The firms that build stone-working lines keep asking us for the same thing: a six-axis robot arm for carving statues and building stone that they can put into their own plants, complete with milling spindle and work table. They bring their own control cabinet. I expect about 300 a year, and it has to cost us under €80,000 to build, without the cabinet.

The arm carries 210 kg at the flange (ISO 9409-1-160-6-M10) and reaches 2,700 mm to the wrist centre. Its base axis turns ±185°, and the three main axes do at least 84°/s. If the base axis overruns at full speed with the spindle on, nothing may break. The spindle is 15 kW and 8,000 rpm, for the ISO 50 holders that customers already own. Blocks weigh up to a tonne on a base up to 700 mm square. We must get at all four sides and the top without reclamping, with room for a mason to kneel beside the block, and the work surface no more than 850 mm off the floor. All of it stands in water and stone slurry all day, so IP65. Supply is 400 V three-phase, and the cabinet's cables end in keyed size 24B connectors.

Lines get moved, and arm and workpiece mustn't lose their position to each other when that happens. The set stands in a 6 by 3 m bay and hangs from a 5 t crane. Whatever the arm stands on must not resonate below 20 Hz. We have milling, turning, grinding, gear cutting, plate and tube cutting, presses, welding and a joinery. Iron and light-metal foundries, forges, die casters, plastics moulders and formers, and the usual drive and hydraulics suppliers are all within reach.

# The design

**What a tonne of stone and 210 kg at arm's length ask for**

I take the payload's centre 250 mm ahead of the flange, so 480 mm from the wrist centre. With the arm level, axis 2 holds 210 × 9.81 × 2.83 = 5.8 kN m of payload. Wrist, forearm and link (estimated at 90, 210 and 200 kg, at 2.3, 1.35 and 0.6 m) add 6.0 kN m, which makes 11.8 kN m. An emergency stop tips the platform with an estimated 45 kN m.

**Decisions**

1. **One platform under arm and table.** Two separately anchored stands would be lighter, but every move would mean measuring them in again. The platform is welded from hollow sections, 200 × 300 × 6 outside and 120 × 300 × 8 inside, on eight anchored feet. Three pairs lie under the long beams. The fourth lies under the rear end beam, so that the pedestal doesn't rock on it. Sleeves through the long beams take the lifting bars.

2. **The stone turns.** With a fixed table 2,320 mm away, the far face of a 700 mm block lies 2,670 mm out. The cutter's tip is 475 mm from axis 6, so to point it square at that face the wrist would have to stand at 3,145 mm, and it reaches 2,700. A bought worm slewing ring turns the table instead. It is only 109 mm high, which keeps the work surface at 750 mm. A 30 mm plywood board carries the stone, and an 18 mm board beside it carries the mason.

3. **Wrist motors behind the elbow.** Three motors of about 11 kg at the wrist would load axis 2 with 3 × 11 × 9.81 × 2.35 = 0.76 kN m, against 0.3 behind the elbow, and would sit in the spray. There they also help to balance the forearm. The price is three concentric shafts, two toothed belts at the rear, and mitre gears and belts in the wrist.

4. **A gas-oil counterbalance on axis 2.** Without it the reducer, rated at 7 kN m, would hold 11.8. Coil springs with the same pull, 23 to 36 kN over 0.24 m, would store about 12 kJ, some 80 kg of spring steel at 150 J/kg. A pulling cylinder, bore 63 and rod 36, has 2,099 mm² of area. At about 171 bar it pulls 36 kN on a 0.21 m lever, which gives 7.5 kN m with the link level. With the link upright the lever shrinks to 14 mm, and the help fades as the load does.

5. **Two motor sizes for seven axes.** This serves the price. Axes 1 to 3 share a 27 N m motor; axes 4 to 6 and the table share one of 7.6 N m. At 84°/s, axis 2 turns its motor at 84 / 6 × 214 = 2,996 rpm, so the larger motor is ordered for 3,000 rpm.

| Axis | Needed to hold | Rated |
|---|---|---|
| 2 | 11.8 − 7.5 = 4.3 kN m with the link level; about 9.6 − 4.7 = 4.9 with it at 45° | 27 × 214 × 0.85 = 4.9 |
| 3 | 210 × 0.00981 × 1.58 + 1.1 = 4.4 kN m | 4.9 |
| 4 | 210 × 0.00981 × 0.48 + 0.04 = 1.03 kN m | 1.08 |
| 5 | 1.03 kN m | 1.20 |
| 6 | 0.52 kN m, load 250 mm off axis | 0.585 |

   Axis 1 holds no weight. Its 12 kN m peak accelerates an estimated 2,300 kg m² (arm out, spindle on) to full speed in 0.3 s. Each reducer's two preloaded bearing rows carry the next link, so the joints need no main bearings of their own; only axis 5, which is held from both sides, adds a ball bearing opposite its reducer. The supplier must still confirm their tilting ratings; axis 1 needs 11.8 + 0.71 × 9.81 × 0.35 = 14.2 kN m.

6. **A trailing stop on axis 1.** Two 40 mm pins at 300 mm radius, one of them fixed, would end the range at about ±172°. So the fixed pin rides on a slider that moves 71 mm each way between two polyurethane buffers, and the stop comes at 186°. The arm with its spindle brings 2,300 × 1.5² / 2 = 2.6 kJ; a buffer takes about 3 kJ at half its length. Motor, gears and drive add to that, so the stop must still grow.

7. **Iron below the elbow, aluminium beyond it.** Base, carousel and link arm are ductile iron, for stiffness at a low price. Forearm, fork and swing housing are A356, because their weight hangs on axes 2 and 3; iron would make them 2.6 times as heavy. All are cored sand castings. At 300 a year die-casting tools for such sizes wouldn't pay, and weldments would need every pad, lug and reducer seat added by hand. The castings ask for draft, 4 mm of stock on machined faces, and core holes.

8. **Slurry is turned away, then drained.** A formed ABS shroud covers the stop, and a collar on it turns drips back. Drains empty the base's gutter, the carousel's tower and the link. Both wrist belt chambers have gaskets, and purge air protects the spindle's nose.

**Cables and hoses**

- Two boxes at the rear of the base take the cabinet's connectors. One also holds the resolver board.
- The arm's cables rise through a 90 mm bore in axis 1. Those for elbow, wrist and spindle follow the link's outer face in 42 mm conduits.
- A clamp on the spindle's back takes the pull of conduit and water hose off the plug.

**Making**

- Platform, pedestal, table frame: cut, welded, then faced and drilled where robot and slewing ring sit.
- Castings, cylinder block and head: milled and bored.
- Shafts, quill, flanges, cylinder barrel, piston and rod: turned, and ground where bearings or hubs sit.
- Centre wheel and pinion: hobbed, hardened, ground.
- Shroud and counterbalance cover: formed from ABS sheet, which needs far cheaper tools than moulding.
- Bought: motors, reducers, slewing ring, spindle, belts, mitre gears, accumulators, bearings, seals, gratings.

**Assembly and service**

1. Weld the platform, machine its seats, paint and anchor it.
2. Fit stop and boxes to the base, lower the carousel with reducer 1, and bolt the carrier from below.
3. Bolt reducer 2 into the link and hang the link on the carousel.
4. Build forearm and wrist on a bench, then bolt them to the link through the elbow opening. Fit motor 2.
5. Pin on the counterbalance and charge it. Slide in both halves of the shroud.
6. Set the arm on its pedestal; add table, gratings, spindle and harness. Fill oil and grease, and set the zeros on gauge pins.

Either half of the shroud comes off with four screws. Plugged windows in the forearm give access to the rear belts.

**Check against the brief**

- Payload 210 kg: to be tested. With estimated link masses every axis holds it at full reach, but with the link near 45° axis 2 needs all of its rated torque. So the counterbalance needs a higher charge, to be worked out once the links are weighed. Axis 4 has 5% in hand, so a load 250 mm off the flange's axis may stand at most 200 mm ahead of the flange. Spindle and bracket use about 90 kg of the payload.
- Reach: met, 350 + 1,250 + 1,101 = 2,701 mm.
- Base axis ±185°: met; the stop comes at 186°.
- Main axes at 84°/s: to be tested. The ratios give 86, 84 and 84°/s at 3,000 rpm, with nothing in hand on axes 2 and 3, so the motors must hold that speed under load. Axis 2 then needs up to 27 N m against 15.6 without end (4.9 kW), so its short-time torque must be confirmed.
- Overrun with the spindle on: not met yet. The arm brings 2.6 of the buffer's 3 kJ, and motor and gears add about 0.7, which makes 3.3. A drive that still pushes with its 12 kN m while the buffer gives 50 mm, half its length, adds 12 × 0.05 / 0.3 = 2 kJ, so 5.3 in all. Before release the stop must grow to take that with a margin for the estimated inertia: buffers, pins and abutments, the slider's travel, so that thicker pins still leave ±185°, and the shroud around them. The model still has all of these at their smaller size. Then the overrun must be tested. With the full 210 kg the arm alone brings about 4 kJ, so 6.7 in all; whether the larger stop holds that must be worked out with it, and buffer and slider are then renewed.
- Flange, ISO 50, 15 kW, 8,000 rpm, 400 V and 24B connectors: met.
- All sides and top in one clamping: served by turning the table, which brings each face within 2,320 mm; that the spindle clears the board at the block's foot isn't shown, and must be worked out.
- One-tonne block: its 700 mm base fits the 840 mm board. Centred along the board's length, its middle lies 210 to 350 mm off the table's axis. The slewing ring is bought for 100 kN and 4,000 N m. If the second figure also limits tilting, 9.81 × 0.35 = 3.4 kN m stays within it. To be confirmed with its supplier.
- Room to kneel: met, a 560 mm wide board.
- Work surface: met, 750 mm.
- Bay: met, 5,190 × 2,560 mm over the feet.
- 5 t crane: estimated at 3.6 t with a 90 kg figure on the table, perhaps 4.1 t with the heavy slewing drive. A one-tonne block adds 0.9 t, which could leave nothing in hand, and lifting bars and slings come on top; to be weighed before release. So the lifting instructions have the gratings, about 0.3 t, taken out before such a lift. By the heavier estimate that makes 4.1 + 0.9 − 0.3 = 4.7 t, and leaves 0.3 t for the tackle. If set, block and tackle still pass 5 t together, the platform must be made lighter, which may cost stiffness. A pose for the arm must also be found that keeps the centre of gravity between the sleeves.
- Position kept after a move: served by the common platform; its feet don't adjust, so they must be shimmed before anchoring, and how far it twists on a new floor is to be tested.
- 20 Hz: estimated at 23 Hz with the arm upright, not yet with it stretched out; to be tested. Below 20 Hz, pedestal and spine must be stiffened.
- IP65: to be tested; the orders for motors and spindle must ask for it, and don't yet.
- €80,000: not costed; quotes must settle it. Sand castings, two motor sizes and formed covers serve it.

Trade-offs I accept: with the spindle fitted, axes 4 and 6 are held to ±180° by the controller, to spare the conduit. The conduit over the elbow has only some 45 mm to spare. Still open: the mitre gears sit against shoulders without shims, so their contact depends on machining tolerances; these must be added up, and shims provided if they are too wide.

design.py (build123d, millimetres) builds the pieces and their assembly, and ends with product, the parts list, where each made piece names the folder of its shop programs. Its other words: bodies: what moves as one, the first standing still; joins: how the copies of a body hold; joints: a tree, each at 0 in the pose drawn; loops: pins that close a linkage; couples: gears, screws, belts and cables; followers: pushed along until they touch; cables: drawn only; order: each copy with the way it comes from, and how far; show: about six seconds of the product at work; pushed: stays until it is moved on; bends: pressed aside as the other moves; yearly: how many are made in a year; spec: the ratings, loads, sizes and flows of such a product; drives: what moves each axis; tools: tool points with their payload. Part 1 of 5:

FILE: design.py
import math
from bisect import bisect
from functools import cache
from itertools import accumulate
from typing import NamedTuple

from build123d import *

# Six-axis stone carving robot, 210 kg at 2700 mm, with spindle, pedestal, platform and turntable.
# A link's pieces are drawn in the link's frame: x along it, y along its joint, -y the side of the link arm.

# ---------------------------------------------------------------- planes, features and standard sizes

STOCK = 4  # machining stock on castings
PLAY = 0.04  # off a spigot or pin that slides into its bore
PILOT_PLAY = 0.12  # off a large spigot that centres a bolted flange
TIGHT = 0.02  # off a bearing seat, for a press fit
SLIDE = 0.02  # on the bore of a keyed hub, H7, which slides on and is locked by a screw
FIRM = 0.01  # on a ground shaft, k5, under a bearing or a hub
DRIVEN = 0.04  # on a pin or sleeve that is pressed into a reamed hole
SQUEEZE = 0.8  # what is left of a flat gasket's thickness under its screws
PITCH = {3: 0.5, 4: 0.7, 5: 0.8, 6: 1, 8: 1.25, 10: 1.5, 12: 1.75, 16: 2, 20: 2.5, 24: 3}  # ISO 261
CLEAR = {4: 4.5, 5: 5.5, 6: 6.6, 8: 9, 10: 11, 12: 13.5, 16: 17.5, 20: 22, 24: 26}  # ISO 273
HEAD = {3: (5.5, 2.5), 4: (7, 3), 5: (8.5, 4), 6: (10, 5), 8: (13, 6), 10: (16, 8), 12: (18, 10), 16: (24, 14), 20: (30, 17)}  # ISO 4762: head, key
WASHERS = {6: (6.4, 12, 1.6), 8: (8.4, 16, 1.6), 10: (10.5, 20, 2)}  # ISO 7089: bore, outside, thickness
KEYS = {20: (6, 6, 3.5, 2.8), 32: (10, 8, 5, 3.3), 45: (14, 6, 4, 2.1), 65: (18, 7, 4.8, 2.3)}  # DIN 6885-1, and -3 on the hollow shafts: width, height, depth in the shaft and in the hub
SPRING_PINS, SPRING_PIN_L = {8: (1.5, 1.8), 10: (2, 2.2)}, 24  # ISO 8752: wall, and length of the tapered ends
POINT = math.tan(math.radians(31))  # a 118 degree drill point, per mm of radius


def up(z, x=0, y=0):
    return Plane((x, y, z), (1, 0, 0), (0, 0, 1))


def down(z, x=0, y=0):
    return Plane((x, y, z), (1, 0, 0), (0, 0, -1))


def near(y, x=0, z=0):
    return Plane((x, y, z), (1, 0, 0), (0, -1, 0))


def far(y, x=0, z=0):
    return Plane((x, y, z), (1, 0, 0), (0, 1, 0))


def ahead(x, y=0, z=0):
    return Plane((x, y, z), (0, 0, 1), (1, 0, 0))


def behind(x, y=0, z=0):
    return Plane((x, y, z), (0, 0, 1), (-1, 0, 0))


def flipped(plane):
    return Plane(plane.origin, plane.x_dir, -plane.z_dir)


def shifted(plane, x, y):
    return Plane(plane.from_local_coords((x, y)), plane.x_dir, plane.z_dir)


def polar(radius, angle):
    return radius * math.cos(math.radians(angle)), radius * math.sin(math.radians(angle))


def ring(count, circle):
    """Evenly spaced spots, half a step off the x axis."""
    return [polar(circle / 2, (k + 0.5) * 360 / count) for k in range(count)]


def radial(at, angle, radius, z=0):
    """A plane that looks outward from the z of another, at an angle from its x."""
    out = at.x_dir * polar(1, angle)[0] + at.y_dir * polar(1, angle)[1]
    return Plane(at.origin + out * radius + at.z_dir * z, at.z_dir, out)


def corners(x, y):
    return [(x, y), (-x, y), (-x, -y), (x, -y)]


class Seat(NamedTuple):
    """A round machined face, recess or bore, from its floor up to depth. core: the hole that is there before; lead: the chamfer of a fit."""
    floor: Plane
    d: float
    depth: float = STOCK + 1
    core: float = 0
    lead: float = 0

    def solids(self):
        r, lead, inner = self.d / 2, self.lead, max(self.core / 2 - 3, 0)
        return [turned([(inner, 0), (r, 0), (r, self.depth - lead), *([(r + lead, self.depth)] if lead else []), (inner, self.depth)], self.floor)]


class Pocket(NamedTuple):
    """A milled keyway or window with round corners; without a radius, a pad that is faced all over."""
    floor: Plane
    length: float
    width: float
    depth: float = STOCK + 1
    radius: float = 0

    def solids(self):
        with BuildSketch(self.floor) as outline:
            if self.radius == self.width / 2:
                SlotOverall(self.length, self.width)
            elif self.radius:
                RectangleRounded(self.length, self.width, self.radius)
            else:
                Rectangle(self.length, self.width)
        return [Solid.extrude(outline.sketch.face(), self.floor.z_dir * self.depth)]


class Holes(NamedTuple):
    """Holes that are drilled, tapped, reamed or spot-faced to depth. sunk: diameter and depth of a counterbore; lead: of a countersink; fine: the pitch of a fine thread."""
    mouth: Plane
    spots: list
    d: float
    depth: float
    kind: str = "drill"
    sunk: tuple = ()
    lead: float = 0
    fine: float = 0

    def pitch(self):
        return self.fine or PITCH[self.d]

    def drill(self):
        """Diameter and depth of the drill that goes first."""
        if self.kind == "tap":
            return round(self.d - self.pitch(), 2), self.depth + 2 * self.pitch()
        return {"drill": (self.d, self.depth), "spot": (self.d, self.depth), "ream": (self.d - 0.3, self.depth)}[self.kind]

    def solids(self):
        (first, deep), r = self.drill(), self.d / 2
        mouth = [(self.sunk[0] / 2, 0), (self.sunk[0] / 2, -self.sunk[1]), (r, -self.sunk[1])] if self.sunk else [(r + self.lead, 0), *[(r, -self.lead)] * bool(self.lead)]
        below = [(first / 2, -self.depth), (first / 2, -deep)] if deep > self.depth else [(first / 2, -deep)] * (first < self.d)
        hole = turned([(0, 0), *mouth, (r, -self.depth), *below, (0, -deep - POINT * first / 2 * (self.kind != "spot"))])
        return [hole.moved(shifted(self.mouth, *spot).location) for spot in self.spots]

    def threads(self):
        ends = lambda spot, z: list(self.mouth.from_local_coords((*spot, z)))
        return [{"male": False, "d": self.d, "pitch": self.pitch(), "from": ends(s, 0), "to": ends(s, -self.depth)} for s in self.spots]


class Bolting(NamedTuple):
    """Socket screws across a parting face whose z points to the heads. grip: from there to the heads or their washers; sunk: depth of their counterbores."""
    face: Plane
    spots: list
    m: int
    length: float
    grip: float
    sunk: float = 0
    washers: bool = False

    def under_head(self):
        return self.grip + (WASHERS[self.m][2] if self.washers else 0)

    def clear(self):
        wide = WASHERS[self.m][1] + 1 if self.washers else HEAD[self.m][0] + 1.5
        return Holes(self.face.offset(self.grip + self.sunk), self.spots, CLEAR[self.m], self.grip + self.sunk + 0.5, "drill", (wide, self.sunk) if self.sunk else ())

    def tapped(self, through=0):
        return Holes(self.face, self.spots, self.m, (through or math.ceil(self.length - self.under_head())) + 2 * PITCH[self.m], "tap")


class Lathed(NamedTuple):
    """A turned shape along the z of a plane, from start. outside, inside: steps as (diameter, up to), or cones as (from diameter, to diameter, up to)."""
    at: Plane
    start: float
    outside: list
    inside: list = ()
    edge: float = 0.5

    def path(self, steps, side):
        """The outline as (r, z), with its outer corners chamfered; side is 1 outside and -1 inside."""
        points, z = [], self.start
        for *ds, to in steps:
            points += [p for p in ((ds[0] / 2, z), (ds[-1] / 2, to)) if p not in points]
            z = to
        points = [Vector(points[0][0] - side * 9, self.start), *map(Vector, points), Vector(points[-1][0] - side * 9, z)]
        out = []
        for a, b, c in zip(points, points[1:], points[2:]):
            u, v = b - a, c - b
            size = min(self.edge, 0.4 * u.length, 0.4 * v.length)
            square = side * u.normalized().cross(v.normalized()).Z > 0.98 and b.X > 0
            out += [b - u.normalized() * size, b + v.normalized() * size] if square else [b]
        return [(round(p.X, 3), round(p.Y, 3)) for p in out]

    def solid(self):
        outside = self.path(self.outside, 1)
        return turned(outside + (self.path(self.inside, -1)[::-1] if self.inside else [(0, outside[-1][1]), (0, self.start)]), self.at)


class Reducer(NamedTuple):
    """A cycloidal unit, measured from its carrier's face inward. flange: diameter, from, to; screws: count, circle, thread."""
    ratio: float
    length: float
    body: float
    flange: tuple
    carrier: float
    shaft: float
    case_screws: tuple
    carrier_screws: tuple

    def case_bolting(self, at, length, from_rear=False):
        (count, circle, m), (_, front, rear) = self.case_screws, self.flange
        return Bolting(flipped(at.offset(-front)) if from_rear else at.offset(-rear), ring(count, circle), m, length, rear - front)

    def carrier_bolting(self, at, length, grip, sunk=0, washers=False):
        count, circle, m = self.carrier_screws
        return Bolting(at, ring(count, circle), m, length, grip, sunk, washers)


class Motor(NamedTuple):
    """A servomotor: its flange's face lies on z = 0, and its keyed shaft points to +z."""
    side: float
    length: float
    flange: float
    pilot: float
    circle: float
    m: int
    shaft: float
    reach: float

    def bolting(self, at, length):
        return Bolting(flipped(at), ring(4, self.circle), self.m, length, self.flange)


# ---------------------------------------------------------------- sizes

# Axes, and their angles as the robot stands
SHOULDER_OUT, SHOULDER_UP, LINK, FOREARM, DROP, HAND = 350, 750, 1250, 1100, 55, 230
BASE_TURN = -45  # the base's zero against the platform
POSE = {"A1": 55, "A2": -53, "A3": 89, "A4": 0, "A5": 45, "A6": 0}
LIMITS = {"A1": (-185, 185), "A2": (-146, 0), "A3": (-119, 155), "A4": (-350, 350), "A5": (-125, 125), "A6": (-350, 350)}
WORK_LIMITS = {"A4": (-180, 180), "A6": (-180, 180)}  # the controller's software limits with the spindle fitted, which spare its conduit

# Platform, pedestal and table
FOOT_D, FOOT_T, FEET_X = 360, 40, (0, 2320, 3250)
REAR_FEET_Y = 400  # two more feet stand under the rear end beam, near the spine, so that the pedestal doesn't rock on it
FLOOR_ANCHORS = Holes(up(FOOT_T), [(-80, -128), (80, -128)], CLEAR[20], FOOT_T + 1)  # outside the beam; M20 anchors, set on site, take the 45 kN m of an emergency stop
BEAM_W, BEAM_H, INNER_W, BEAM_WALL, INNER_WALL, BEAM_R = 200, 300, 120, 6, 8, 12
DECK = FOOT_T + BEAM_H
LEFT_END, RIGHT_END, HALF_WIDTH = -1680, 3380, 1200
BEAM_Y, BAY = HALF_WIDTH - BEAM_W / 2, HALF_WIDTH - BEAM_W - INNER_W / 2
SLEEVE_D, SLEEVE_WALL, SLEEVE_OUT, SLEEVES_X, SLEEVE_Z = 127, 8, 10, (-480, 1360), 150
LASHINGS_X = (1370, 1650, 2640, 2940)
TABLE_X, TABLE_W, TABLE_L, TABLE_UNDER = 2320, 1380, 1440, 560
BAYS = [(LEFT_END + BEAM_W, -INNER_W / 2), (INNER_W / 2, TABLE_X - INNER_W / 2), (TABLE_X + INNER_W / 2, RIGHT_END - BEAM_W)]
GRATING_T, GRATING_MESH, GRATING_BAR, GRATING_GAP, GRATING_SUNK, LEDGER, LEDGER_T = 30, 50, 5, 4, 2, 40, 4
GRATING_CORNERS, SHORT_LEDGER = (100, 672, 672), 170  # a grating's inner corner is cut off, so that it lifts clear of the table's cables or stand
DIAGONAL_OUT = (GRATING_CORNERS[1] + INNER_W + 2 * GRATING_GAP) / math.sqrt(2) + 10  # from the table's axis to the ledger under that cut
PEDESTAL_H, PEDESTAL_T, PEDESTAL_FOOT, PEDESTAL_TOP, PEDESTAL_SIDE, PEDESTAL_CORNER = 300, 30, 620, 535, 880, 548
MOUNT, PEDESTAL_SEAT = DECK + PEDESTAL_H, 2  # the seats of the robot's feet are milled, and their holes made, after welding
PEDESTAL_UNDER, SOLE = MOUNT + PEDESTAL_SEAT - PEDESTAL_T, (600, 110, 25)  # a sole under each wing carries its load across to the beam's webs
PEDESTAL_DRAIN, PEDESTAL_DRAIN_OUT = 60, 180  # drains the base between two wings onto the grating; the plate caps the hollow post
DRUM_D, DRUM_WALL, DRUM_H, POST_OUT, POST_H, STRUT, STRUT_UP, APRON_T = 813, 8, 65, 720, 150, 50, 10, 4
JUNCTION, JUNCTION_UP = (150, 150, 160), 50  # for the table's cables; its stand holds it so high that the grating slides out under it
JUNCTION_AT = up(DECK + JUNCTION_UP, 3095, 895)
TUBE_W, TUBE_H, BEARERS_Y = 70, 130, (-1, -0.4, 0.4, 1)
SLAT, SLAT_COUNT, SLATS_TOP = 30, 8, TABLE_UNDER + TUBE_H + 30
SLATS_X = [(TABLE_W - TUBE_W) * (k / (SLAT_COUNT - 1) - 0.5) for k in range(SLAT_COUNT)]
BOARDS = {"left": (-700, 840, 30), "right": (140, 560, 18)}  # from x, width, thickness
BOARD_BOLTS, BOARD_BOLT_Y, SUNK_HEAD = {"left": ((1, 4), 80), "right": ((5, 6), 60)}, 480, 17.9  # slats, length; ISO 10642 M8
SLAB = (530, 330, 26)  # what is left of the block under the figure
BOARD_L, ROD_SPOTS, ROD_LENGTHS = 1520, [(20, -742), (820, -742)], (400, 240)  # two tie rods, parked at the board's edge, strap tall blocks down
FIGURE_AT, FIGURE_TURN = (1850, 60), 8
FIGURE = [(0, -215, 215, -130, 130, 5), (150, -212, 212, -128, 128, 4), (240, -178, 182, -100, 112, 3), (340, -165, 165, -78, 98, 2.6), (410, -128, 128, -62, 82, 2.4),
          (455, -50, 50, -44, 54, 2), (500, -58, 58, -62, 60, 2), (570, -76, 76, -80, 74, 2.2), (635, -62, 62, -62, 66, 2), (705, -34, 34, -30, 38, 2)]

# Bought drives
BIG, SMALL = Motor(190, 290, 18, 180, 215, 12, 32, 58), Motor(140, 190, 14, 130, 165, 10, 20, 60)
R1 = Reducer(49, 150, 460, (530, 105, 130), 340, 130, (16, 497, 12), (12, 280, 16))
R2 = Reducer(214, 155, 353, (395, 67, 92), 290, 52, (18, 374, 12), (16, 250, 16))
R3 = Reducer(214, 130, 284, (325, 43, 65), 232, 35, (16, 305, 12), (12, 190, 16))
R4 = Reducer(89, 80, 210, (250, 25, 40), 170, 66, (16, 232, 8), (12, 144, 10))
R5 = Reducer(102, 80, 185, (221, 54, 66), 145, 30, (16, 203, 8), (8, 84, 10))
R6 = Reducer(97, 72, 150, (184, 23, 35), 110, 30, (16, 168, 8), (8, 80, 10))
REDUCERS = {"A1": (R1, "hollow, 4900 N m"), "A2": (R2, "7000 N m"), "A3": (R3, "4900 N m"),  # rated at a mean 15 rpm; each bears 2.5 times that to start and stop
            "A4": (R4, "hollow, 1170 N m, 2940 N m peak"), "A5": (R5, "1225 N m, 3060 N m peak"), "A6": (R6, "600 N m, 1500 N m peak")}
PROUD, PILOT, MOTOR_SHOULDER = 8, 5, 4  # a carrier stands out of its case, and enters its recess; a motor shaft's shoulder stands out of its flange
BEARINGS = {"6004": (20, 42, 12), "6805": (25, 37, 7), "6904": (20, 37, 9), "6907": (35, 55, 10), "6909": (45, 68, 12), "6913": (65, 90, 13), "6820": (100, 125, 13)}
SEAT_D = {size: d - (3 * TIGHT if size == "6820" else TIGHT) for size, (_, d, _) in BEARINGS.items()}  # the 6820 stays tight in its aluminium housing up to 65 C
C3_BEARINGS = set(BEARINGS) - {"6913"}  # their press fits would take up a normal radial clearance
SEAT_W = {size: width for size, (*_, width) in BEARINGS.items()}
FLOAT = 1  # behind the rear bearings of the hollow shafts, which slide in their seats as the forearm warms
KEY_PIECES = {"Short key": (20, 14), "Long key": (20, 22), "Middle shaft key": (45, 22), "Outer shaft key": (65, 25)}  # shaft, length
SET_SCREW = 6  # ISO 4026, thread and length
HUBS = {"Motor pinion": (32, 50, 17, 90), "Motor pulley": (20, 36, 34, 90), "Pulley quill": (20, 35, 37, 90), "Outer shaft pulley": (65, 95, 15, 90), "Middle shaft pulley": (45, 95, 15, -90), "Wrist pulley": (20, 63, 15, 90),
        "Large mitre pinion": (45, 58, 68, 90), "Large mitre gear": (20, 44, 54, 90), "Small mitre gear": (20, 30, 36, 90), "Reducer A4 input": (65, 80, -110, 90)}  # bore, outside; place and angle of the set screw
BELT_PITCH, BELT_W, BELT_LAND, PULLEY_W = 5, 25, 0.57, 30  # HTD 5M
ZERO_D, PLUG_L = 8, 8  # at its zero, an axis takes a gauge pin through two reamed holes; a grease plug is DIN 906 M10 x 1, and sits flush

# The table turns on a slewing ring, which a worm in its housing drives; these lie in the frame of the housing's underside
TABLE_SEAT, TABLE_PLATE, TABLE_PLATE_T, FACED = (840, 600), (760, 520), 25, 2  # outside and bore of the rings below and above it
SLEW_Z = DECK + DRUM_H + TABLE_PLATE_T - FACED
SLEW_H, SLEW_RATIO, SLEW_RACE, WORM_AT = TABLE_UNDER - TABLE_PLATE_T + FACED - SLEW_Z, 180, 662, behind(330, 370, 50)
SLEW_SCREWS = Bolting(up(0), [(x, y) for x, y in ring(20, 765) if y < 260], 16, 40, 20)
TABLE_SCREWS = Bolting(up(SLEW_H), [polar(310, half + angle) for half in (0, 180) for angle in (-45, -36, -4.5, 4.5, 36, 45)], 16, 45, TABLE_PLATE_T - FACED)
TABLE_ZERO, TABLE_MOTOR_SCREWS = (-350, 0), SMALL.bolting(WORM_AT, 30)

# Base
BASE_R, BASE_WALL, LEDGE, BASE_DECK, DECK_T = 450, 18, 90, 195, 30
BASE_FOOT, ANCHOR_OUT, ANCHOR_SIDE = (485, 110, 170, 38), 492, 52  # middle, length, width, height
FOOT_PLANES = [Plane((0, 0, 0), (*polar(1, 45 + 90 * k), 0), (0, 0, 1)) for k in range(4)]
ANCHORS = [tuple(p.from_local_coords((ANCHOR_OUT, side * ANCHOR_SIDE)))[:2] for p in FOOT_PLANES for side in (-1, 1)]
BASE_TOOLING = [Holes(up(BASE_DECK + PILOT + STOCK), ring(4, 364), 8, DECK_T + 20), Holes(up(BASE_FOOT[3] + STOCK), ring(4, 2 * ANCHOR_OUT + 56), 8, BASE_FOOT[3] + 3 * STOCK)]  # bolt it to the machine's table
BASE_DOWELS = [polar(ANCHOR_OUT, a) for a in (45, 225)]
SHROUD_T, SHROUD_TOP, SHROUD_R, SHROUD_HOLE, SHROUD_RIM = 3, 314, (394, 420), 720, 450
SHROUD_COLLAR, SEAM_TURN, SEAM_GAP, SEAM_STRIP = 7, 45, 3, (28, 7, 204)  # its halves draw out sideways, and their collar turns back what drips off the dish; the strip's width, thickness and length
SHROUD_SCREWS = Bolting(up(LEDGE), ring(8, 874), 6, 16, SHROUD_T, washers=True)
SHELF_X, SHELF_L, SHELF_W, SHELF_DRAFT = -530, 260, 390, 2
BOX, BOX_H, BOX_WALL, BOX_FLOOR, BOX_HOLE, BOXES = 150, 160, 6, 8, 72, [(-560, 92), (-560, -92)]
LID_T, GASKET_T = 4, 1.5
GASKET_GAP = SQUEEZE * GASKET_T
BOX_SCREWS = Bolting(up(0), corners(46, 26), 6, 20, BOX_FLOOR)
LID_SCREWS = Bolting(up(BOX_H), corners(65, 65), 5, 16, LID_T + GASKET_GAP)
EARTH_SCREW, LUG_L, LUG_RISE = Bolting(up(0), [(20, 50)], 6, 20, BOX_FLOOR + 1), 20, 6  # bonds box and base
SOCKET_X, SOCKET_Y, SOCKET_Z, SOCKET_DEEP = -79, 32, 80, 16
SOCKET_CUT, SOCKET_FLANGE = (112, 35), (140, 43.4)  # panel socket size 24B, with holes 130 x 32
SOCKET_SCREWS = [Bolting(behind(SOCKET_X, side * SOCKET_Y, SOCKET_Z), corners(130 / 2, 32 / 2), 4, 10, 4) for side in (-1, 1)]
BOARD, BOARD_T, BOARD_HOLES, BOARD_WINDOW, STANDOFF = 104, 1.6, corners(46, 46), (42, 16), 80
RESOLVER_PLUGS = [(21 * (k - 1.5), y) for y in (-47, 47) for k in range(4)][:7]  # on top of the board, under the lid; each cable rises through the board's window and loops over to its plug
LINE_PLUGS, PLUG_H = [(-47, -28), (-47, 28)], 9  # the serial line and 24 V
POWER_WAYS = [*zip(ring(7, 42), (15, 15, 15, 11, 11, 11, 11)), ((0, 0), 19)]  # place in the grommet and diameter of each motor's cable, and the spindle's
SIGNAL_WAYS = [((x / 2, math.copysign(4, y)), 6) for x, y in RESOLVER_PLUGS]
UNION_Z, UNION_PITCH = 44, 96  # in a row on the shelf's open rear wall: the spindle's release air and purge air, the drain of axis 1, and cutting water
UNION_WALL = Plane((SHELF_X - SHELF_L / 2 - (LEDGE + STOCK - UNION_Z) * math.tan(math.radians(SHELF_DRAFT)), 0, UNION_Z), (0, 1, 0), (-polar(1, SHELF_DRAFT)[0], 0, polar(1, SHELF_DRAFT)[1]))
UNIONS = {kind: (UNION_PITCH * (k - 1.5), 0) for k, kind in enumerate(("Air", "Purge", "Oil", "Water"))}
UNION_D, UNION_END, HOSE_TAIL, OIL_DRAIN = 12, -20, 16, down(BASE_DECK - DECK_T, -100)
GUTTER_DRAINS = Holes(up(LEDGE - 2), [polar(374, 90 * k) for k in range(4)], 16, BASE_WALL)
R1_AT = down(BASE_DECK)
R1_CARRIER, R1_CASE = R1.carrier_bolting(R1_AT, 55, DECK_T), R1.case_bolting(R1_AT, 45)
TUBE_D, TUBE_TOP = 100, 414  # lines axis 1
TUBE_SCREWS = Bolting(down(BASE_DECK - DECK_T), ring(4, 124), 6, 16, 6)

# The trailing stop of axis 1: a dog under the carousel pushes a slider from buffer to buffer, so that the axis stops after a little more than a turn
# The slider runs greased between two rails that are open at both ends. A buffer stands free on a cast abutment, with room to bulge until it is half as long, which takes 3 kJ;
# the outstretched arm at full speed brings 2.6 kJ, and leaves the pins elastic
DOG_R, STOP_AT, STOP_TRAVEL, STOP_PAD = 300, up(180, 292), 71, (120, 340)
STOP_SLIDER, STOP_NECK, STOP_SHOULDER, STOP_PLAY, STOP_RAIL = (72, 90, 97), 56, 65, 0.5, (30, 196, 86)
STOP_LIP, STOP_PIN_D, STOP_PIN_L, STOP_PIN_IN = (STOP_SLIDER[0] - STOP_NECK) / 2, 40, 100, 58
RAILS_AT = [Plane(STOP_AT.from_local_coords((side * (STOP_NECK / 2 + STOP_PLAY + STOP_RAIL[0] / 2), 0)), (side, 0, 0), (0, 0, 1)) for side in (1, -1)]
RAIL_SCREWS = Bolting(Plane.XY, [(STOP_LIP / 2, y) for y in (-84, -56, 56, 84)], 12, 110, STOP_RAIL[2])
RAIL_DOWELS = Holes(Plane.XY, [(STOP_LIP / 2, y) for y in (-30, 30)], 10, 12, "ream")
SLIDE_BUFFER, BUFFER_STUD, BUFFER_UP, A1_DRAFT = (80, 100), (12, 16), 58, 1  # diameter and length of a buffer, and of its stud
A1_SEAT_Y = STOP_TRAVEL + STOP_SLIDER[1] / 2 + polar(SLIDE_BUFFER[1], A1_DRAFT)[0] + polar(SLIDE_BUFFER[0] / 2, A1_DRAFT)[1]
A1_SEATS = [Plane(STOP_AT.from_local_coords((0, side * A1_SEAT_Y, BUFFER_UP)), (1, 0, 0), (0, -side * polar(1, A1_DRAFT)[0], polar(1, A1_DRAFT)[1])) for side in (-1, 1)]
A1_ABUTMENT, A1_ABUTMENT_TOP = [(-56, 0), (33, 0), (33, 5), (-31, 77), (-52, 77), (-60, 69), (-60, 4)], 276  # outward from the buffer's middle, and behind its seat
A1_TIE, A1_TIE_W, A1_ZERO = up(172, 279), 84, (246, -232)  # a hollow rib ties both abutments to the rails' pad
# Carousel
DISH_R, DISH_UNDER, DISH_TOP, CHAMBER_TOP, CHAMBER_R = 385, BASE_DECK + R1.flange[2], 410, 385, 224
MODULE, BACKLASH, WHEEL_TEETH, PINION_TEETH, WHEEL_Z, WHEEL_T, WHEEL_HUB = 3, 0.15, 94, 22, 350, 28, 150
MOTOR1_XY = polar(MODULE * (WHEEL_TEETH + PINION_TEETH) / 2, 135)
MOTOR1_AT = Plane((*MOTOR1_XY, DISH_TOP), (*polar(1, 135), 0), (0, 0, -1))
WHEEL_SCREWS = Bolting(up(WHEEL_Z + STOCK), ring(12, 120), 6, 30, 17)
DRUM_R, DRUM_BORE, DRUM_NEAR, DRUM_FAR = 240, 222, -56, 200
R2_AT, MOTOR2_AT = far(30, SHOULDER_OUT, SHOULDER_UP), near(75, SHOULDER_OUT, SHOULDER_UP)
R2_CARRIER = R2.carrier_bolting(R2_AT, 50, 27, 18)
TOWER = [(372, 82, 322, -78, 205, 3.5, 65), (440, 92, 352, -76, 198, 3.5, 65), (525, 106, 440, -66, 190, 4, 65), (620, 120, 515, -52, 186, 4.5, 65), (740, 135, 555, -48, 182, 5, 65)]
TOWER_WALL, WINDOW_D, WINDOW_Z = 16, 92, 462
TOWER_SETBACK = (0, 12, 12, 0, 0)  # where the tower's front leans out under the drum, its core stands back, so that the wall keeps its thickness
TOWER_CORE = [(z + past, rear, front - back, *row) for (z, rear, front, *row), past, back in zip(TOWER, (-1, 0, 0, 0, 1), TOWER_SETBACK)]
WALL_Y, WALL = (-82, -58), [(-250, 392), (-395, 392), (-440, 610), (-392, 818), (-325, 818), (-285, 730), (-70, 765), (165, 880), (262, 700), (262, 392)]
LUG_Y, LUG = (-340, -306), [(-385, 818), (-330, 818), (-320, 715), (-178, 540), (-70, 425), (70, 338), (-205, 338), (-285, 408), (-390, 376), (-462, 425), (-410, 660)]
BRIDGE_Z, BRIDGE_W, BRIDGE_T = 805, 44, 20
TRUNNION, TRUNNION_Y, BALANCER_Y = (-357, 637), (-344, -302, -118, -38), -210  # x, z; the outer faces of its two lugs, and between them the turned faces of pin and sleeve
LUG_BORE, LUG_BACK = 44, 3  # the lugs' cast faces stand back from the turned ones
BUFFER, STRIKER_W, STOP_GAP = (64, 40, 36), 48, 1  # a striker meets its buffers STOP_GAP degrees beyond the range, and squeezes them against cast abutments
ABUTMENT, ABUTMENT_Y = [(-51, 0), (36, 0), (36, 32), (-91, 105), (-106, 90)], (-104, -10)  # on the shoulder drum
CLAMP_L, CLAMP_W, CLAMP_H, CONDUIT, CONDUIT_PITCH, CLAMP_SCREW = 128, 30, 26, 42, 46, 55
DISH_TOOLING = Holes(up(DISH_TOP - 5), [polar(286, a) for a in (75, 170, 280)], 8, 25)  # bolt it to the machine's table, and are plugged afterwards: no slurry gets under the dish
TOWER_DRAIN = Holes(radial(Plane.XY, 30, 356, 383), [(0, 0)], 12, 24)  # from the lowest corner of the tower's hollow out onto the dish's slope
LUG_RIBS, RIB_T, DOG_BOSS = (245, 270), 16, 80  # the ribs lie under the dish, at these angles
GREASE_PLUG = up(DISH_TOP - 8, 20, -150)  # over the centre wheel
CAROUSEL_CLAMP = up(DISH_TOP, 165, -190)
DOG_AT, A1_ZERO_AT = down(DISH_UNDER, -DOG_R), up(DISH_TOP - 16, *A1_ZERO)
FORK_POCKET_TAPS = Holes(near(LUG_Y[0] - 4), [(-355, 470), (-207, 470), (-385, 412)], 16, 22, "tap")  # take the pocket for a fork lift

# Link arm; rows are x, z from and to, -y from and to, fullness, parting
LINK_PARTING, LINK_WALL = 255, 14
LINK_ROWS = [(*row, 4, LINK_PARTING) for row in ((-102, -178, 262, 150, 324), (-40, -196, 270, 128, 330), (25, -205, 255, 114, 333), (125, -188, 200, 108, 335), (240, -158, 154, 112, 335),
             (380, -136, 131, 135, 335), (600, -124, 121, 165, 335), (850, -123, 123, 188, 335), (1050, -144, 144, 200, 335), (1240, -166, 166, 204, 335), (1416, -166, 166, 204, 335))]
LINK_ENDS = dict(start=(45, "flat"), end=(166, "z"), at=Plane.XZ, breaks=(7, 31))
DISC_R, DISC_Y, SCOOP_AT, SCOOP_R = 215, (-62, -141), (-215, -20), 226
EYE, EYE_FACE, EYE_SLOT, EYE_FLOOR = (-44, 212), -328, 46, -156
PIN_D, PIN_HEAD, PIN_HEAD_T, BALL_D = 35, 68, 8, 47
R2_CASE = R2.case_bolting(far(R2_AT.origin.Y), 45)
R3_Y, ELBOW_FACE, ELBOW_WELL, COVER_R, COVER_T = -215, -338, 222, 128, 10
R3_CARRIER = R3.carrier_bolting(near(R3_Y, LINK), 55, 30)
COVER_SCREWS = Bolting(near(ELBOW_FACE, LINK), ring(4, 238), 6, 16, 4, COVER_T - 4)
LINK_CLAMPS = [Plane((x, -343, 0), (0, 0, 1), (0, -1, 0)) for x in (165, 335, 1030)]
LIFTING_TAPS = [Holes(radial(near(-LINK_PARTING, x, z), 66, 0), [(0, 0)], 12, 18, "tap") for x, z in ((84, 252), (184, 208))]  # for eye bolts, on the back of the ear
CORE_HOLES, CORE_HOLE_D = (430, 680, 930), 70  # on the inner side
LINK_DRAINS = Holes(near(ELBOW_FACE), [(x, side * CONDUIT_PITCH / 2) for x in CORE_HOLES for side in (-1, 1)], 8, 30)  # under the conduits
HEEL_DRAIN = Holes(down(-200, -25, -210), [(0, 0)], 12, 22)  # from the lowest corner of the hollow, which the spray enters by the core holes and the rod's slot
A2_STOP, A2_STOP_R, A2_STOP_Y, A3_STOP_R, A3_STOP_Y = -30, 256, -82, 206, -174
A2_ZERO, A3_ZERO = (262, A2_STOP + 90), (189, 18)  # radius and angle on carousel and forearm, with the link upright and the forearm square to it
A2_GREASE, A3_GREASE = [(-120, 70), (-90, -110)], [(-45, 0), (45, 0)]  # in and out: in the link's disc, and in the reducer's face under the elbow cover

# Counterbalance, along x from its trunnion. Filled to 110 bar with the link upright, it has 171 bar and 7.5 kN m with the link level
BLOCK, BARREL_D, BORE, ROD_D, BARREL_SEAT = (90, 164, 98), 78, 63, 36, 5
ROD_CHROME, GLAND_PLAY = 0.025, 0.06  # the rod's hard chrome, and the play of the plated rod in its gland
HEAD_X, HEAD_SIZE, PISTON_L, PISTON_TO_EYE, EYE_NECK = (345, 403), (100, 216), 45, 411, 62
FLASK_D, FLASK_L, FLASK_Z, PORT, GALLERY_X = 68, 455, 84, 20, 376
HOOD_X, HOOD_H, HOOD_W, HOOD_T, HOOD_DRAFT = (-150, 416), 256, 170, 3, 3
TIE_SCREWS = Bolting(ahead(BLOCK[0] / 2), corners(37, 37), 12, 360, HEAD_X[1] - BLOCK[0] / 2 - 18, 18)
GLAND_SCREWS = Bolting(ahead(HEAD_X[1]), [polar(31, a) for a in (0, 90, 180, 270)], 5, 20, 10)
HOOD_SPOTS, HOOD_WASHER = [(-34, 36), (-34, -36), (376, 64), (376, -64)], 1.5

# Forearm; rows are x, z from and to, half width, fullness
FORE_WALL, FORE_REAR, FORE_FRONT, TUBE_R = 12, -214, 660, 118
FORE_ROWS = [(x, low, high, -half, half, n, 0) for x, low, high, half, n in ((-204, -288, 178, 96, 5), (-100, -289, 179, 108, 4), (40, -272, 152, 116, 3.2), (170, -228, 106, 118, 2.6),
             (300, -198, 78, 118, 2.2), (460, -178, 66, 116, 2), (645, -169, 59, 114, 2))]
R3_AT, MOTOR3_AT = near(R3_Y), near(128)
R3_CASE, R3_SEAT = R3.case_bolting(R3_AT, 45), R3_Y + R3.flange[2]
PLATE, PLATE_T, PLATE_R = (480, 204), 20, 40
PLATE_SCREWS = Bolting(behind(FORE_REAR, 0, -DROP), [(z, y) for z in (-200, -122, -44, 44, 122, 200) for y in (-86, 86)], 8, 35, PLATE_T)
PLATE_DOWELS = [(83, 86), (-83, -86)]
MOTOR_TEETH, SHAFT_TEETH, REAR_BELT_TEETH, MOTOR_PITCH = 30, 60, 106, 150.6
BELT_PLAY, BELT_BIAS, MOTOR_LANES = 3.2, 0.7, {"A4": -1, "A5": 1, "A6": 0}  # motors 4 and 5 slide 2.2 inward to take their belts, and 0.8 outward to tension them
WRIST_MOTORS = {axis: ahead(FORE_REAR - PLATE_T, 0, -DROP + k * MOTOR_PITCH) for axis, k in MOTOR_LANES.items()}
MOTOR_SEATS = {axis: shifted(WRIST_MOTORS[axis], -k * BELT_BIAS, 0) for axis, k in MOTOR_LANES.items()}
BELT_WINDOW, BELT_WINDOWS = 52, [far(104, -180, -DROP + z) for z in (-161, 0, 161)]  # to seat the belts and gauge their tension
BELT5_X, BELT4_X, BULKHEAD = -213, -179, -148
QUILL_FLANGE, QUILL_BOSS, QUILL_SEAT = (188, 10), 68, 30  # belt 4 lies beyond its motor's shaft, so its pulley runs on a quill in two bearings, whose housing slides with the motor
QUILL_PULLEY_Z = BELT4_X - FORE_REAR + PLATE_T + QUILL_FLANGE[1]  # from the motor's face
FORE_CLAMPS = [up(136, 172), Plane((570, 124, -DROP - 20), (-math.sin(math.radians(35)), 0, math.cos(math.radians(35))), (0, 1, 0))]
MAST_FOOT, MAST_PLATE, MAST_D, MAST_WALL, MAST_RISE, MAST_BEND, MAST_LEAN, MAST_L = up(94, 274), (56, 96, 8), 34, 3, 70, 100, 22, 770
MAST_SCREWS = Bolting(MAST_FOOT, [(0, -35), (0, 35)], 8, 20, MAST_PLATE[2])
MAST_EYE = 24  # above the mast's end

# Wrist, from its centre
WRIST_REAR = FORE_FRONT - FOREARM
R4_AT, R5_AT, R6_AT = ahead(-325), far(-50), ahead(195)
HOUSING_FLOOR, HOUSING_SPIGOT, ROOT = 16, 110, -305
HOUSING_SCREWS = Bolting(ahead(WRIST_REAR), ring(12, 146), 10, 35, HOUSING_FLOOR)
R4_CASE, R4_CARRIER = R4.case_bolting(R4_AT, 30), R4.carrier_bolting(R4_AT, 25, 9, 11)
A4_GREASE, A4_SEAL = [radial(ahead(0), angle, TUBE_R, WRIST_REAR + 26) for angle in (0, 180)], (80, 100, 10)
MIDDLE_SEAL, INNER_SEAL = (45, 58, 7), (25, 35, 7)  # close the gaps between the three shafts, so that no grease runs back to the belts
ROOT_SCREWS = Bolting(ahead(ROOT), [polar(103, top + a) for top in (0, 180) for a in (-36, -18, 0, 18, 36)], 10, 40, 16, washers=True)
ROOT_DOWEL = [polar(103, 54)]
NECK, NECK_R, CAVITY = -215, 60, 100
CHEEK_Y, CHEEK_R, CHEEK_WAIST, CHEEK_WALL = (84, 104, 156), (128, 82), 170, 14  # inner face, floor, rim; radii at the centre and at the neck
CHEEK_X, CHEEK_FACE = (NECK + CHEEK_R[0] - CHEEK_R[1]) / 2, (sum(CHEEK_R) - NECK + 2 * STOCK, 2 * (CHEEK_R[0] + STOCK))  # middle and size of what is faced
WRIST_BELT_Y, WRIST_TEETH, WRIST_BELT_TEETH = 133, 40, 126
IDLER_X, IDLER_TEETH, IDLER_HUB, IDLER_THROW, IDLER_SEAT = NECK + 17 * BELT_PITCH, 30, 25, 6, 106  # drawn at its lowest; turned about its screw, it lifts the belt by up to twice the throw
IDLER_OUT = (WRIST_TEETH - IDLER_TEETH) * BELT_PITCH / math.tau
WRIST_COVER_SPOTS = [polar(CHEEK_R[0] - 7.5, a) for a in range(-120, 121, 40)] + [(NECK + x, y) for x, y in (polar(CHEEK_R[1] - 7.5, a) for a in (90, 150, 210, 270))]
WRIST_COVER_T, WRIST_COVER_H = 6, 16
CARTRIDGE_NOSE, CARTRIDGE_IN, CARTRIDGE_T, CARTRIDGE_SEAL = 54, 62, 8, (20, 35, 7)
R5_CASE, R5_CARRIER = R5.case_bolting(R5_AT, 30, from_rear=True), R5.carrier_bolting(R5_AT, 30, 10, 9, washers=True)
R5_DOWELS = Holes(flipped(R5_AT), [polar(46, a) for a in (0, 90, 180, 270)], 10, 12, "ream")
R6_CASE, R6_CARRIER = R6.case_bolting(R6_AT, 30), R6.carrier_bolting(R6_AT, 30, 16)
SWING_R, WELL_R, SWING_Y, NOSE_R = 88, 106, 80, 96  # the swing housing's drum is wider round reducer 5
CAP_Y, CAP_SEAL = 70, (CAVITY, 120, 8)  # the cap keeps the second bearing of axis 5 in its seat, and seals it
CAP_SCREWS = Bolting(far(CAP_Y), ring(6, 146), 5, 16, 4.5, 5.5)
NECK_GREASE, SWING_GREASE = [up(64, NECK), down(-64, NECK)], [radial(far(10), angle, SWING_R + 2) for angle in (135, 225)]  # in and out
WRIST_BUFFER, WRIST_SEATS = (22, 80, 14), [up(12, -128), down(-12, -128)]  # on both faces of a ledge on the fork's neck
WRIST_STRIKER = [(-112, 26), (-140, 26), (-146, 46), (-146, 75), (-112, 75)]  # on the swing housing, as it lies when it meets the upper buffer
MITRES = {"large": (3, 30, 16), "small": (2.5, 22, 12)}  # module, teeth, face
PINION_BACK, LARGE_BACK, SMALL_BACK = 78, 58, 40  # from the apex to the back of each mitre gear
FLANGE_D, FLANGE_PILOT, FLANGE_DEPTH, FLANGE_DOWEL = 200, 100, 8, [(80, 0)]  # ISO 9409-1-160-6-M10
FLANGE_SCREWS = Bolting(ahead(HAND), ring(6, 160), 10, 25, 9, 11)

# Spindle and its bracket
SPINDLE_X, SPINDLE_D, SPINDLE_FOOT, SPINDLE_ENDS, SPINDLE_NOSE = 357, 200, 131, (-270, 170), 215
BRACKET_T, BRACKET_W, BRACKET_BACK, BRACKET_DOWN = 20, 240, 105, 210
BRACKET_SCREWS = Bolting(up(SPINDLE_FOOT, HAND + BRACKET_T / 2), [(0, y) for y in (-96, -32, 32, 96)], 10, 45, BRACKET_T)
SPINDLE_SCREWS = Bolting(up(SPINDLE_FOOT, SPINDLE_X), [(x, y) for x in (-58, 58) for y in (-90, 0, 90)], 12, 40, BRACKET_T)
HOLDER_L, CUTTER_L, CUTTER_D = 90, 170, 24
SPINDLE_WATER, WATER_BORE = down(SPINDLE_ENDS[0] - 40), 6  # a rotary joint feeds the water through shaft, holder and cutter
RELIEF_W, RELIEF_T, RELIEF_ROOT, WATER_HOSE = 80, 8, -32, 12  # an arm on the spindle's back carries a clamp, which takes the pull and twist of conduit and water hose
RELIEF_CLAMP = up(SPINDLE_ENDS[0], CONDUIT_PITCH / 2, -205)
RELIEF_SCREWS = Bolting(down(SPINDLE_ENDS[0], 0, -60), corners(26, 15), 8, 20, RELIEF_T)


# ---------------------------------------------------------------- lofted bodies and common features


def section(x, y0, y1, z0, z1, n, mid, slope):
    """The outline across X at x: y0 to y1 wide at height mid, z0 to z1 high. n: 2 an ellipse, 3 full, 6 nearly square. Both halves lean in from mid by slope, the draft."""
    y, half, edges = (y0 + y1) / 2, (y1 - y0) / 2, []
    for high in (z1 - mid, z0 - mid):
        lean = min(slope * abs(high), 0.6 * half)
        turns = [k * math.pi / 400 for k in range(401)]
        rise = [abs(math.sin(t)) ** (2 / n) if 0 < k < 400 else 0 for k, t in enumerate(turns)]
        fine = [Vector(x, y + (half - lean * r) * math.copysign(abs(math.cos(t)) ** (2 / n), math.cos(t)), mid + high * r) for t, r in zip(turns, rise)]
        run = [0, *accumulate((b - a).length for a, b in zip(fine, fine[1:]))]
        spots = [(bisect(run, s := run[-1] * k / 12) - 1, s) for k in range(1, 12)]
        points = [fine[0], *(fine[i] + (fine[i + 1] - fine[i]) * ((s - run[i]) / (run[i + 1] - run[i])) for i, s in spots), fine[-1]]
        ways = [Vector(0, -lean, way * high).normalized() * (run[-1] / 12) for way in (1, -1)]
        edges.append(Edge.make_spline(points, ways, parameters=list(range(13)), scale=False))
    return Wire(edges)


def rounded(s, depth, how):
    """Rows that close the end s over depth: a "dome", a barrel about "z" (which narrows at its tip, for draft), or "flat" with an edge of that radius."""
    x, y0, y1, z0, z1, n, mid = s
    y, out = (y0 + y1) / 2, []
    for f in (0.12, 0.2, 0.3, 0.4, 0.5, 0.6, 0.7, 0.8, 0.87, 0.93, 0.97, 0.99, 1):
        fy, fz = {"dome": (f, f), "z": (f, 1 - (1 - f) ** 4 * 1.3), "flat": (1, 1)}[how]
        edge = abs(depth) * (1 - f) * (how == "flat")
        out.append((x + depth * (1 - math.sqrt(1 - f * f)), y + (y0 - y) * fy + edge, y + (y1 - y) * fy - edge, mid + (z0 - mid) * fz + edge, mid + (z1 - mid) * fz - edge, n, mid))
    return out


def even(rows):
    """Rows at even steps, on curves that pass through the given ones and never overshoot them: a loft through uneven sections bulges."""
    steps = [math.hypot(b[0] - a[0], max(abs(v - u) for u, v in zip(a[1:5], b[1:5]))) for a, b in zip(rows, rows[1:])]
    rates = [[(v - u) / h for u, v in zip(a, b)] for a, b, h in zip(rows, rows[1:], steps)]
    slopes = [rates[0], *([2 * p * q / (p + q) if p * q > 0 else 0 for p, q in zip(a, b)] for a, b in zip(rates, rates[1:])), rates[-1]]
    out, count = [], min(max(round(sum(steps) / 15), 20), 40)
    for i in range(count):
        s, k = i * sum(steps) / (count - 1), 0
        while k < len(steps) - 1 and s > steps[k]:
            s, k = s - steps[k], k + 1
        t, h = s / steps[k], steps[k]
        out.append([(1 + 2 * t) * (1 - t) ** 2 * a + t * (1 - t) ** 2 * h * p + t * t * (3 - 2 * t) * b + t * t * (t - 1) * h * q for a, b, p, q in zip(rows[k], rows[k + 1], slopes[k], slopes[k + 1])])
    return out


def body(rows, start=None, end=None, draft=1.5, at=Plane.XY, breaks=()):
    """A smooth solid along X through rows (x, y0, y1, z0, z1, n, mid); mid may be left off. at: where X, Y and Z lie.
    start, end: (depth, "dome", "z" or "flat") closes that end inside the first or last x. breaks: the sections at which one loft ends and the next begins."""
    rows = [(*r[:6], r[6] if len(r) > 6 else (r[3] + r[4]) / 2) for r in rows]
    rows = even((rounded(rows[0], *start) if start else rows[:1]) + rows[1:-1] + (rounded(rows[-1], -end[0], end[1])[::-1] if end else rows[-1:]))
    beside = [(rows[max(k - 1, 0)], rows[min(k + 1, len(rows) - 1)]) for k in range(len(rows))]
    steep = [min(math.hypot(1, max(abs(b[1] - a[1]), abs(b[2] - a[2])) / (b[0] - a[0])), 4) for a, b in beside]
    wires, ends = [at * section(*r, math.tan(math.radians(draft)) * s) for r, s in zip(rows, steep)], [0, *breaks, len(rows)]
    first, *rest = [Solid.make_loft(wires[a:b + 1]) for a, b in zip(ends, ends[1:])]
    return first.fuse(*rest, glue=True).solid() if rest else first


def room_in(rows, wall, at):
    """The cored hollow of a lofted body: straight runs between sections with broken corners, a wall's thickness inside its rows."""
    sections = []
    for x, y0, y1, z0, z1, n, mid in rows:
        y, half = (y0 + y1) / 2, (y1 - y0) / 2 - wall
        quarter = [(math.cos(a) ** (2 / n), math.sin(a) ** (2 / n)) for a in map(math.radians, (14, 45, 76))]
        right = [(half * u, mid + (z0 + wall - mid) * v) for u, v in quarter[::-1]] + [(half * u, mid + (z1 - wall - mid) * v) for u, v in quarter]
        sections.append(at * Wire.make_polygon([(x, y + side * u, z) for side in (1, -1) for u, z in right[::side]]))
    return Solid.make_loft(sections, ruled=True)


def turned(points, at=Plane.XY, radius=0, only=None):
    """A solid of revolution about the z of a plane, from its (r, z) outline, with its corners rounded: all, or only these."""
    with BuildPart() as piece:
        with BuildSketch(Plane(at.origin, seam := at.x_dir * -0.6 + at.y_dir * 0.8, seam.cross(at.z_dir))):
            Polygon(*points, align=None)
            if radius:
                fillet([v for v in vertices() if v.X > 1 and (only is None or any(math.dist((v.X, v.Y), p) < 0.01 for p in only))], radius)
        revolve(axis=Axis(at.origin, at.z_dir))
    return piece.part.solid()


def boss(at, d, height, draft=1.5):
    """A drafted boss whose top, d across, lies on the plane."""
    return turned([(0, 0), (d / 2, 0), (d / 2 + height * math.tan(math.radians(draft)), -height), (0, -height)], at)


def pad(at, length, width, height, radius=10, draft=2):
    """A drafted pad whose top lies on the plane."""
    with BuildPart() as piece:
        for depth in (0, height):
            more = depth * math.tan(math.radians(draft))
            with BuildSketch(at.offset(-depth)):
                RectangleRounded(length + 2 * more, width + 2 * more, radius + more)
        loft(ruled=True)
    return piece.part.solid()


def plate(at, outline, thickness, corner, edge):
    """A cast wall from a plane along its z, with round corners and edges."""
    with BuildPart() as piece:
        with BuildSketch(at):
            Polygon(*outline, align=None)
            fillet(vertices(), corner)
        extrude(amount=thickness, dir=at.z_dir)
        fillet([e for f in faces().filter_by(at) for e in f.edges()], edge)
    return piece.part.solid()


def hollowed(outside, cores):
    with BuildPart() as casting:
        add(outside)
        add(cores, mode=Mode.SUBTRACT)
    return casting.part


def machined(blank, *features):
    """The blank less its machined features."""
    with BuildPart() as piece:
        add(blank)
        for kinds in (Seat, Pocket, Holes):
            if cuts := [solid for feature in features if isinstance(feature, kinds) for solid in feature.solids()]:
                add(cuts, mode=Mode.SUBTRACT)
    return piece.part


def hub_keyway(bore, at=Plane.XY, start=-200, end=200):
    width, _, _, depth = KEYS[bore]
    return Solid.make_box(bore / 2 + depth, width, end - start, shifted(at, 0, -width / 2).offset(start))


def shaft_keyway(at, key, z):
    """A keyway on the +x side of a shaft along the plane's z."""
    d, length = KEY_PIECES[key]
    width, _, depth, _ = KEYS[d]
    return Pocket(Plane(at.from_local_coords((d / 2 - depth, 0, z)), at.z_dir, at.x_dir), length, width, depth + 1, width / 2)


def hub_screw(name):
    """The thread across a hub on z, a quarter turn from its keyway."""
    bore, outside, z, angle = HUBS[name]
    return Holes(radial(Plane.XY, angle, outside / 2, z), [(0, 0)], SET_SCREW, (outside - bore) / 2 + 3, "tap")


def zero_hole(at, depth, spot=(0, 0)):
    return Holes(at, [spot], ZERO_D, depth, "ream")


def clamp_screws(at):
    return Bolting(at, [(-CLAMP_SCREW, 0), (CLAMP_SCREW, 0)], 8, 65, 2 * CLAMP_H)


def clamp_pad(at, height):
    with BuildPart() as piece:
        with BuildSketch(at.offset(STOCK)):
            Rectangle(CLAMP_L, CLAMP_W)
            chamfer(vertices(), 5)
        extrude(amount=-height, taper=-4)
    return piece.part.solid()


def clamp_seat(at):
    return [Pocket(at, CLAMP_L + 4, CLAMP_W + 4), clamp_screws(at).tapped()]


def stop_seats(at, radius, low, high):
    """The faces of two abutments, whose buffers a striker that runs from angle low to high meets just beyond its range; their x points outward."""
    seats = []
    for angle, side in ((low - STOP_GAP, -1), (high + STOP_GAP, 1)):
        out, on = radial(at, angle, radius), radial(at, angle + 90 * side, 0).z_dir
        seats.append(Plane(out.origin + on * (STRIKER_W / 2 + BUFFER[2]), out.z_dir, -on))
    return seats


def lug_face(at, angle, radius, way=1):
    """A place on a plane, with its x pointing outward; way -1 turns it over."""
    out = radial(at, angle, radius)
    return Plane(out.origin, out.z_dir, at.z_dir * way)

def behind_seat(seat, outline):
    """Points that are given outward from a seat's middle and behind its face, as x and z."""
    return [(p.X, p.Z) for p in (seat.from_local_coords((out, 0, -back)) for out, back in outline)]


def buffer_screws(seat):
    return Bolting(seat, [(-18, 0), (18, 0)], 6, 20, 8, BUFFER[2] - 8)


def plug_port(at, depth):
    """The thread for a plug, valve or gauge, M10 x 1."""
    return Holes(at, [(0, 0)], 10, depth, "tap", fine=1)


def pin_screws(at):
    return Bolting(at, [(0, -28), (0, 28)], 6, 20, PIN_HEAD_T)


A2_SEATS = stop_seats(near(A2_STOP_Y, SHOULDER_OUT, SHOULDER_UP), A2_STOP_R, A2_STOP - LIMITS["A2"][1], A2_STOP - LIMITS["A2"][0])
A3_SEATS = stop_seats(near(A3_STOP_Y), A3_STOP_R, 180 + LIMITS["A3"][0], 180 + LIMITS["A3"][1])
TRUNNION_AT, SLEEVE_AT, EYE_AT = near(TRUNNION_Y[0], *TRUNNION), far(TRUNNION_Y[3], *TRUNNION), near(EYE_FACE, *EYE)
MOTOR_SCREWS = {"A1": BIG.bolting(MOTOR1_AT, 35), "A2": BIG.bolting(MOTOR2_AT, 35), "A3": BIG.bolting(MOTOR3_AT, 40), "A6": SMALL.bolting(MOTOR_SEATS["A6"], 30),
                **{axis: SMALL.bolting(MOTOR_SEATS[axis], 30 + more)._replace(m=8, grip=SMALL.flange + more, washers=True) for axis, more in (("A4", QUILL_FLANGE[1]), ("A5", 0))}}


# ---------------------------------------------------------------- base


def base_cores():
    """The hollow under the base and under its stop, the tunnel to its terminal boxes, and the holes in its roof."""
    inside, roof = BASE_R - BASE_WALL, LEDGE - BASE_WALL + 2
    with BuildPart() as room:
        add(turned([(0, -30), (inside - 1, -30), (inside + 1, STOCK), (inside - 1, roof), (338, roof), (192, BASE_DECK - DECK_T - STOCK), (0, BASE_DECK - DECK_T - STOCK)], radius=12))
        add(pad(up(roof, SHELF_X + 15), SHELF_L, SHELF_W - 30, roof - STOCK))
        add(pad(STOP_AT.offset(-DECK_T), STOP_PAD[0] - 52, STOP_PAD[1] - 52, LEDGE, 20))
        add(pad(A1_TIE.offset(-BASE_WALL - 2), A1_TIE_W - 2 * BASE_WALL - 4, 2 * (A1_SEAT_Y - 12), LEDGE, 15))
        add([boss(up(BASE_DECK + 40), TUBE_D - 2 * STOCK - 4, 90, 1), *[boss(up(LEDGE + 30, *spot), BOX_HOLE - 2, 50, 1) for spot in BOXES]])
    return room.part


def base_abutment(side):
    lean = (A1_ABUTMENT_TOP + STOCK - STOP_AT.origin.Z - BUFFER_UP) * math.tan(math.radians(A1_DRAFT))
    with BuildPart() as abutment:
        with BuildSketch(up(A1_ABUTMENT_TOP + STOCK, STOP_AT.origin.X)):
            Polygon(*[(out, side * (A1_SEAT_Y + lean + back)) for out, back in A1_ABUTMENT[::side]], align=None)
        extrude(amount=LEDGE - 6 - STOCK - A1_ABUTMENT_TOP, taper=-A1_DRAFT)
    return abutment.part


def base_body():
    middle, length, width, height = BASE_FOOT
    with BuildPart() as base:
        add(turned([(0, STOCK), (BASE_R + 3, STOCK), (BASE_R, LEDGE), (392, LEDGE), (388, LEDGE - 2), (346, LEDGE - 2), (200, BASE_DECK + PILOT + STOCK), (0, BASE_DECK + PILOT + STOCK)]))
        add(pad(up(LEDGE + STOCK, SHELF_X), SHELF_L, SHELF_W, LEDGE, 24, SHELF_DRAFT))
        add(pad(STOP_AT.offset(STOCK), *STOP_PAD, STOP_AT.origin.Z - LEDGE + 2 * STOCK, 30))
        add([pad(A1_TIE, A1_TIE_W, 2 * (A1_SEAT_Y + 8), A1_TIE.origin.Z - LEDGE + 5), base_abutment(-1), base_abutment(1)])
        add([pad(shifted(p, middle, 0).offset(height + STOCK), length, width, height, 30) for p in FOOT_PLANES])
        add([pad(flipped(shifted(p, middle, 0)).offset(STOCK), length - 4, width - 4, 2 * STOCK + 1, 28) for p in FOOT_PLANES])
    return base.part


@cache
def base_casting():
    return hollowed(base_body(), base_cores())


BASE_CUTS = [
    *[Pocket(flipped(shifted(p, BASE_FOOT[0], 0)), BASE_FOOT[1] + 10, BASE_FOOT[2] + 10) for p in FOOT_PLANES],
    Seat(down(BASE_DECK - DECK_T), 316, core=TUBE_D - 2 * STOCK), R1_CARRIER.clear(), TUBE_SCREWS.tapped(),
    Holes(down(0), [(x, -y) for x, y in BASE_DOWELS], 20, BASE_FOOT[3] + STOCK + 1, "ream"),
    Seat(up(BASE_DECK + PILOT), 440, core=TUBE_D - 2 * STOCK), Seat(up(BASE_DECK), R1.carrier, PILOT, TUBE_D - 2 * STOCK, 1),
    Seat(up(BASE_DECK - DECK_T - 1), TUBE_D, DECK_T + 1, TUBE_D - 2 * STOCK - 2, 1),
    Pocket(STOP_AT, STOP_PAD[0] + 2, STOP_PAD[1] + 4), *[cut for at in RAILS_AT for cut in (RAIL_SCREWS._replace(face=at).tapped(), RAIL_DOWELS._replace(mouth=at))],
    *[Holes(seat, [(0, 0)], BUFFER_STUD[0], BUFFER_STUD[1] + 4, "tap") for seat in A1_SEATS], zero_hole(up(A1_ABUTMENT_TOP), 16, A1_ZERO), plug_port(OIL_DRAIN, DECK_T + 4),
    Pocket(up(LEDGE, SHELF_X), SHELF_L + 6, SHELF_W + 6), *[Pocket(up(A1_ABUTMENT_TOP, A1_TIE.origin.X, side * (A1_SEAT_Y + 40)), 104, 90) for side in (-1, 1)],
    Holes(up(BASE_FOOT[3] + STOCK + 1), ANCHORS, 48, STOCK + 1, "spot"), Holes(up(BASE_FOOT[3]), ANCHORS, CLEAR[24], BASE_FOOT[3] + STOCK + 1),
    SHROUD_SCREWS.tapped(), *[s._replace(face=up(LEDGE, *spot)).tapped(BASE_WALL) for s in (BOX_SCREWS, EARTH_SCREW) for spot in BOXES],
    Holes(UNION_WALL, list(UNIONS.values()), UNION_D, BASE_WALL + 4, "tap", fine=1.5), GUTTER_DRAINS]


def make_base_frame():
    return machined(base_casting(), *BASE_TOOLING, *BASE_CUTS)


STOP_RAIL_CUTS = [Pocket(behind(STOP_LIP - STOP_RAIL[0] / 2, 0, (STOP_SHOULDER + STOP_PLAY - 12) / 2), STOP_SHOULDER + STOP_PLAY + 12, STOP_RAIL[1] + 24, STOP_LIP),
                  RAIL_SCREWS.clear(), RAIL_DOWELS._replace(mouth=down(0), depth=14)]
STOP_SLIDER_CUTS = [*[Pocket(up(STOP_SHOULDER, side * (STOP_NECK / 2 + 12)), 24, STOP_SLIDER[1] + 24, STOP_SLIDER[2] - STOP_SHOULDER) for side in (-1, 1)],
                    Holes(up(STOP_SLIDER[2]), [(0, 0)], STOP_PIN_D, STOP_PIN_IN, "ream")]
STOP_PIN = Lathed(Plane.XY, 0, [(STOP_PIN_D + DRIVEN, STOP_PIN_L)], edge=1.5)


def standing_block(sizes):
    with BuildPart() as block:
        Box(*sizes, align=(Align.CENTER, Align.CENTER, Align.MIN))
    return block.part


def make_stop_rail():
    return machined(standing_block(STOP_RAIL), *STOP_RAIL_CUTS)


def make_stop_slider():
    return machined(standing_block(STOP_SLIDER), *STOP_SLIDER_CUTS)


def make_stop_pin():
    return STOP_PIN.solid()


def shroud_inside():
    """The shroud's inside as (r, z), as it is formed: from above its collar to below its rim."""
    lip = SHROUD_TOP - SHROUD_T
    with BuildLine() as inside:
        FilletPolyline((SHROUD_HOLE / 2 - 2, lip + 20), (SHROUD_HOLE / 2, lip), (SHROUD_R[0], lip), (SHROUD_R[1], LEDGE), (SHROUD_RIM, LEDGE), (SHROUD_RIM + 1, LEDGE - 12), radius=6)
    return inside.wire()


SHROUD_HOLES = SHROUD_SCREWS._replace(spots=[(x, y) for x, y in SHROUD_SCREWS.spots if y > 0]).clear()
SEAM_AT = Plane((sum(SHROUD_R) / 2, 0, (LEDGE + SHROUD_TOP - SHROUD_T) / 2), (0, -1, 0), (SHROUD_R[0] - SHROUD_R[1], 0, SHROUD_TOP - SHROUD_T - LEDGE))


def make_shroud():
    """One half, trimmed at its collar, its rim and its seams."""
    with BuildPart() as shroud:
        with BuildSketch(Plane.XZ):
            with BuildLine():
                add(shroud_inside())
                offset(amount=SHROUD_T, side=Side.LEFT)
            make_face()
        revolve(axis=Axis.Z, revolution_arc=180)
        with Locations((0, SEAM_GAP / 2, LEDGE)):
            Box(3 * SHROUD_RIM, 2 * SHROUD_RIM, SHROUD_TOP + SHROUD_COLLAR - LEDGE, align=(Align.CENTER, Align.MIN, Align.MIN), mode=Mode.INTERSECT)
    return machined(shroud.part, SHROUD_HOLES)
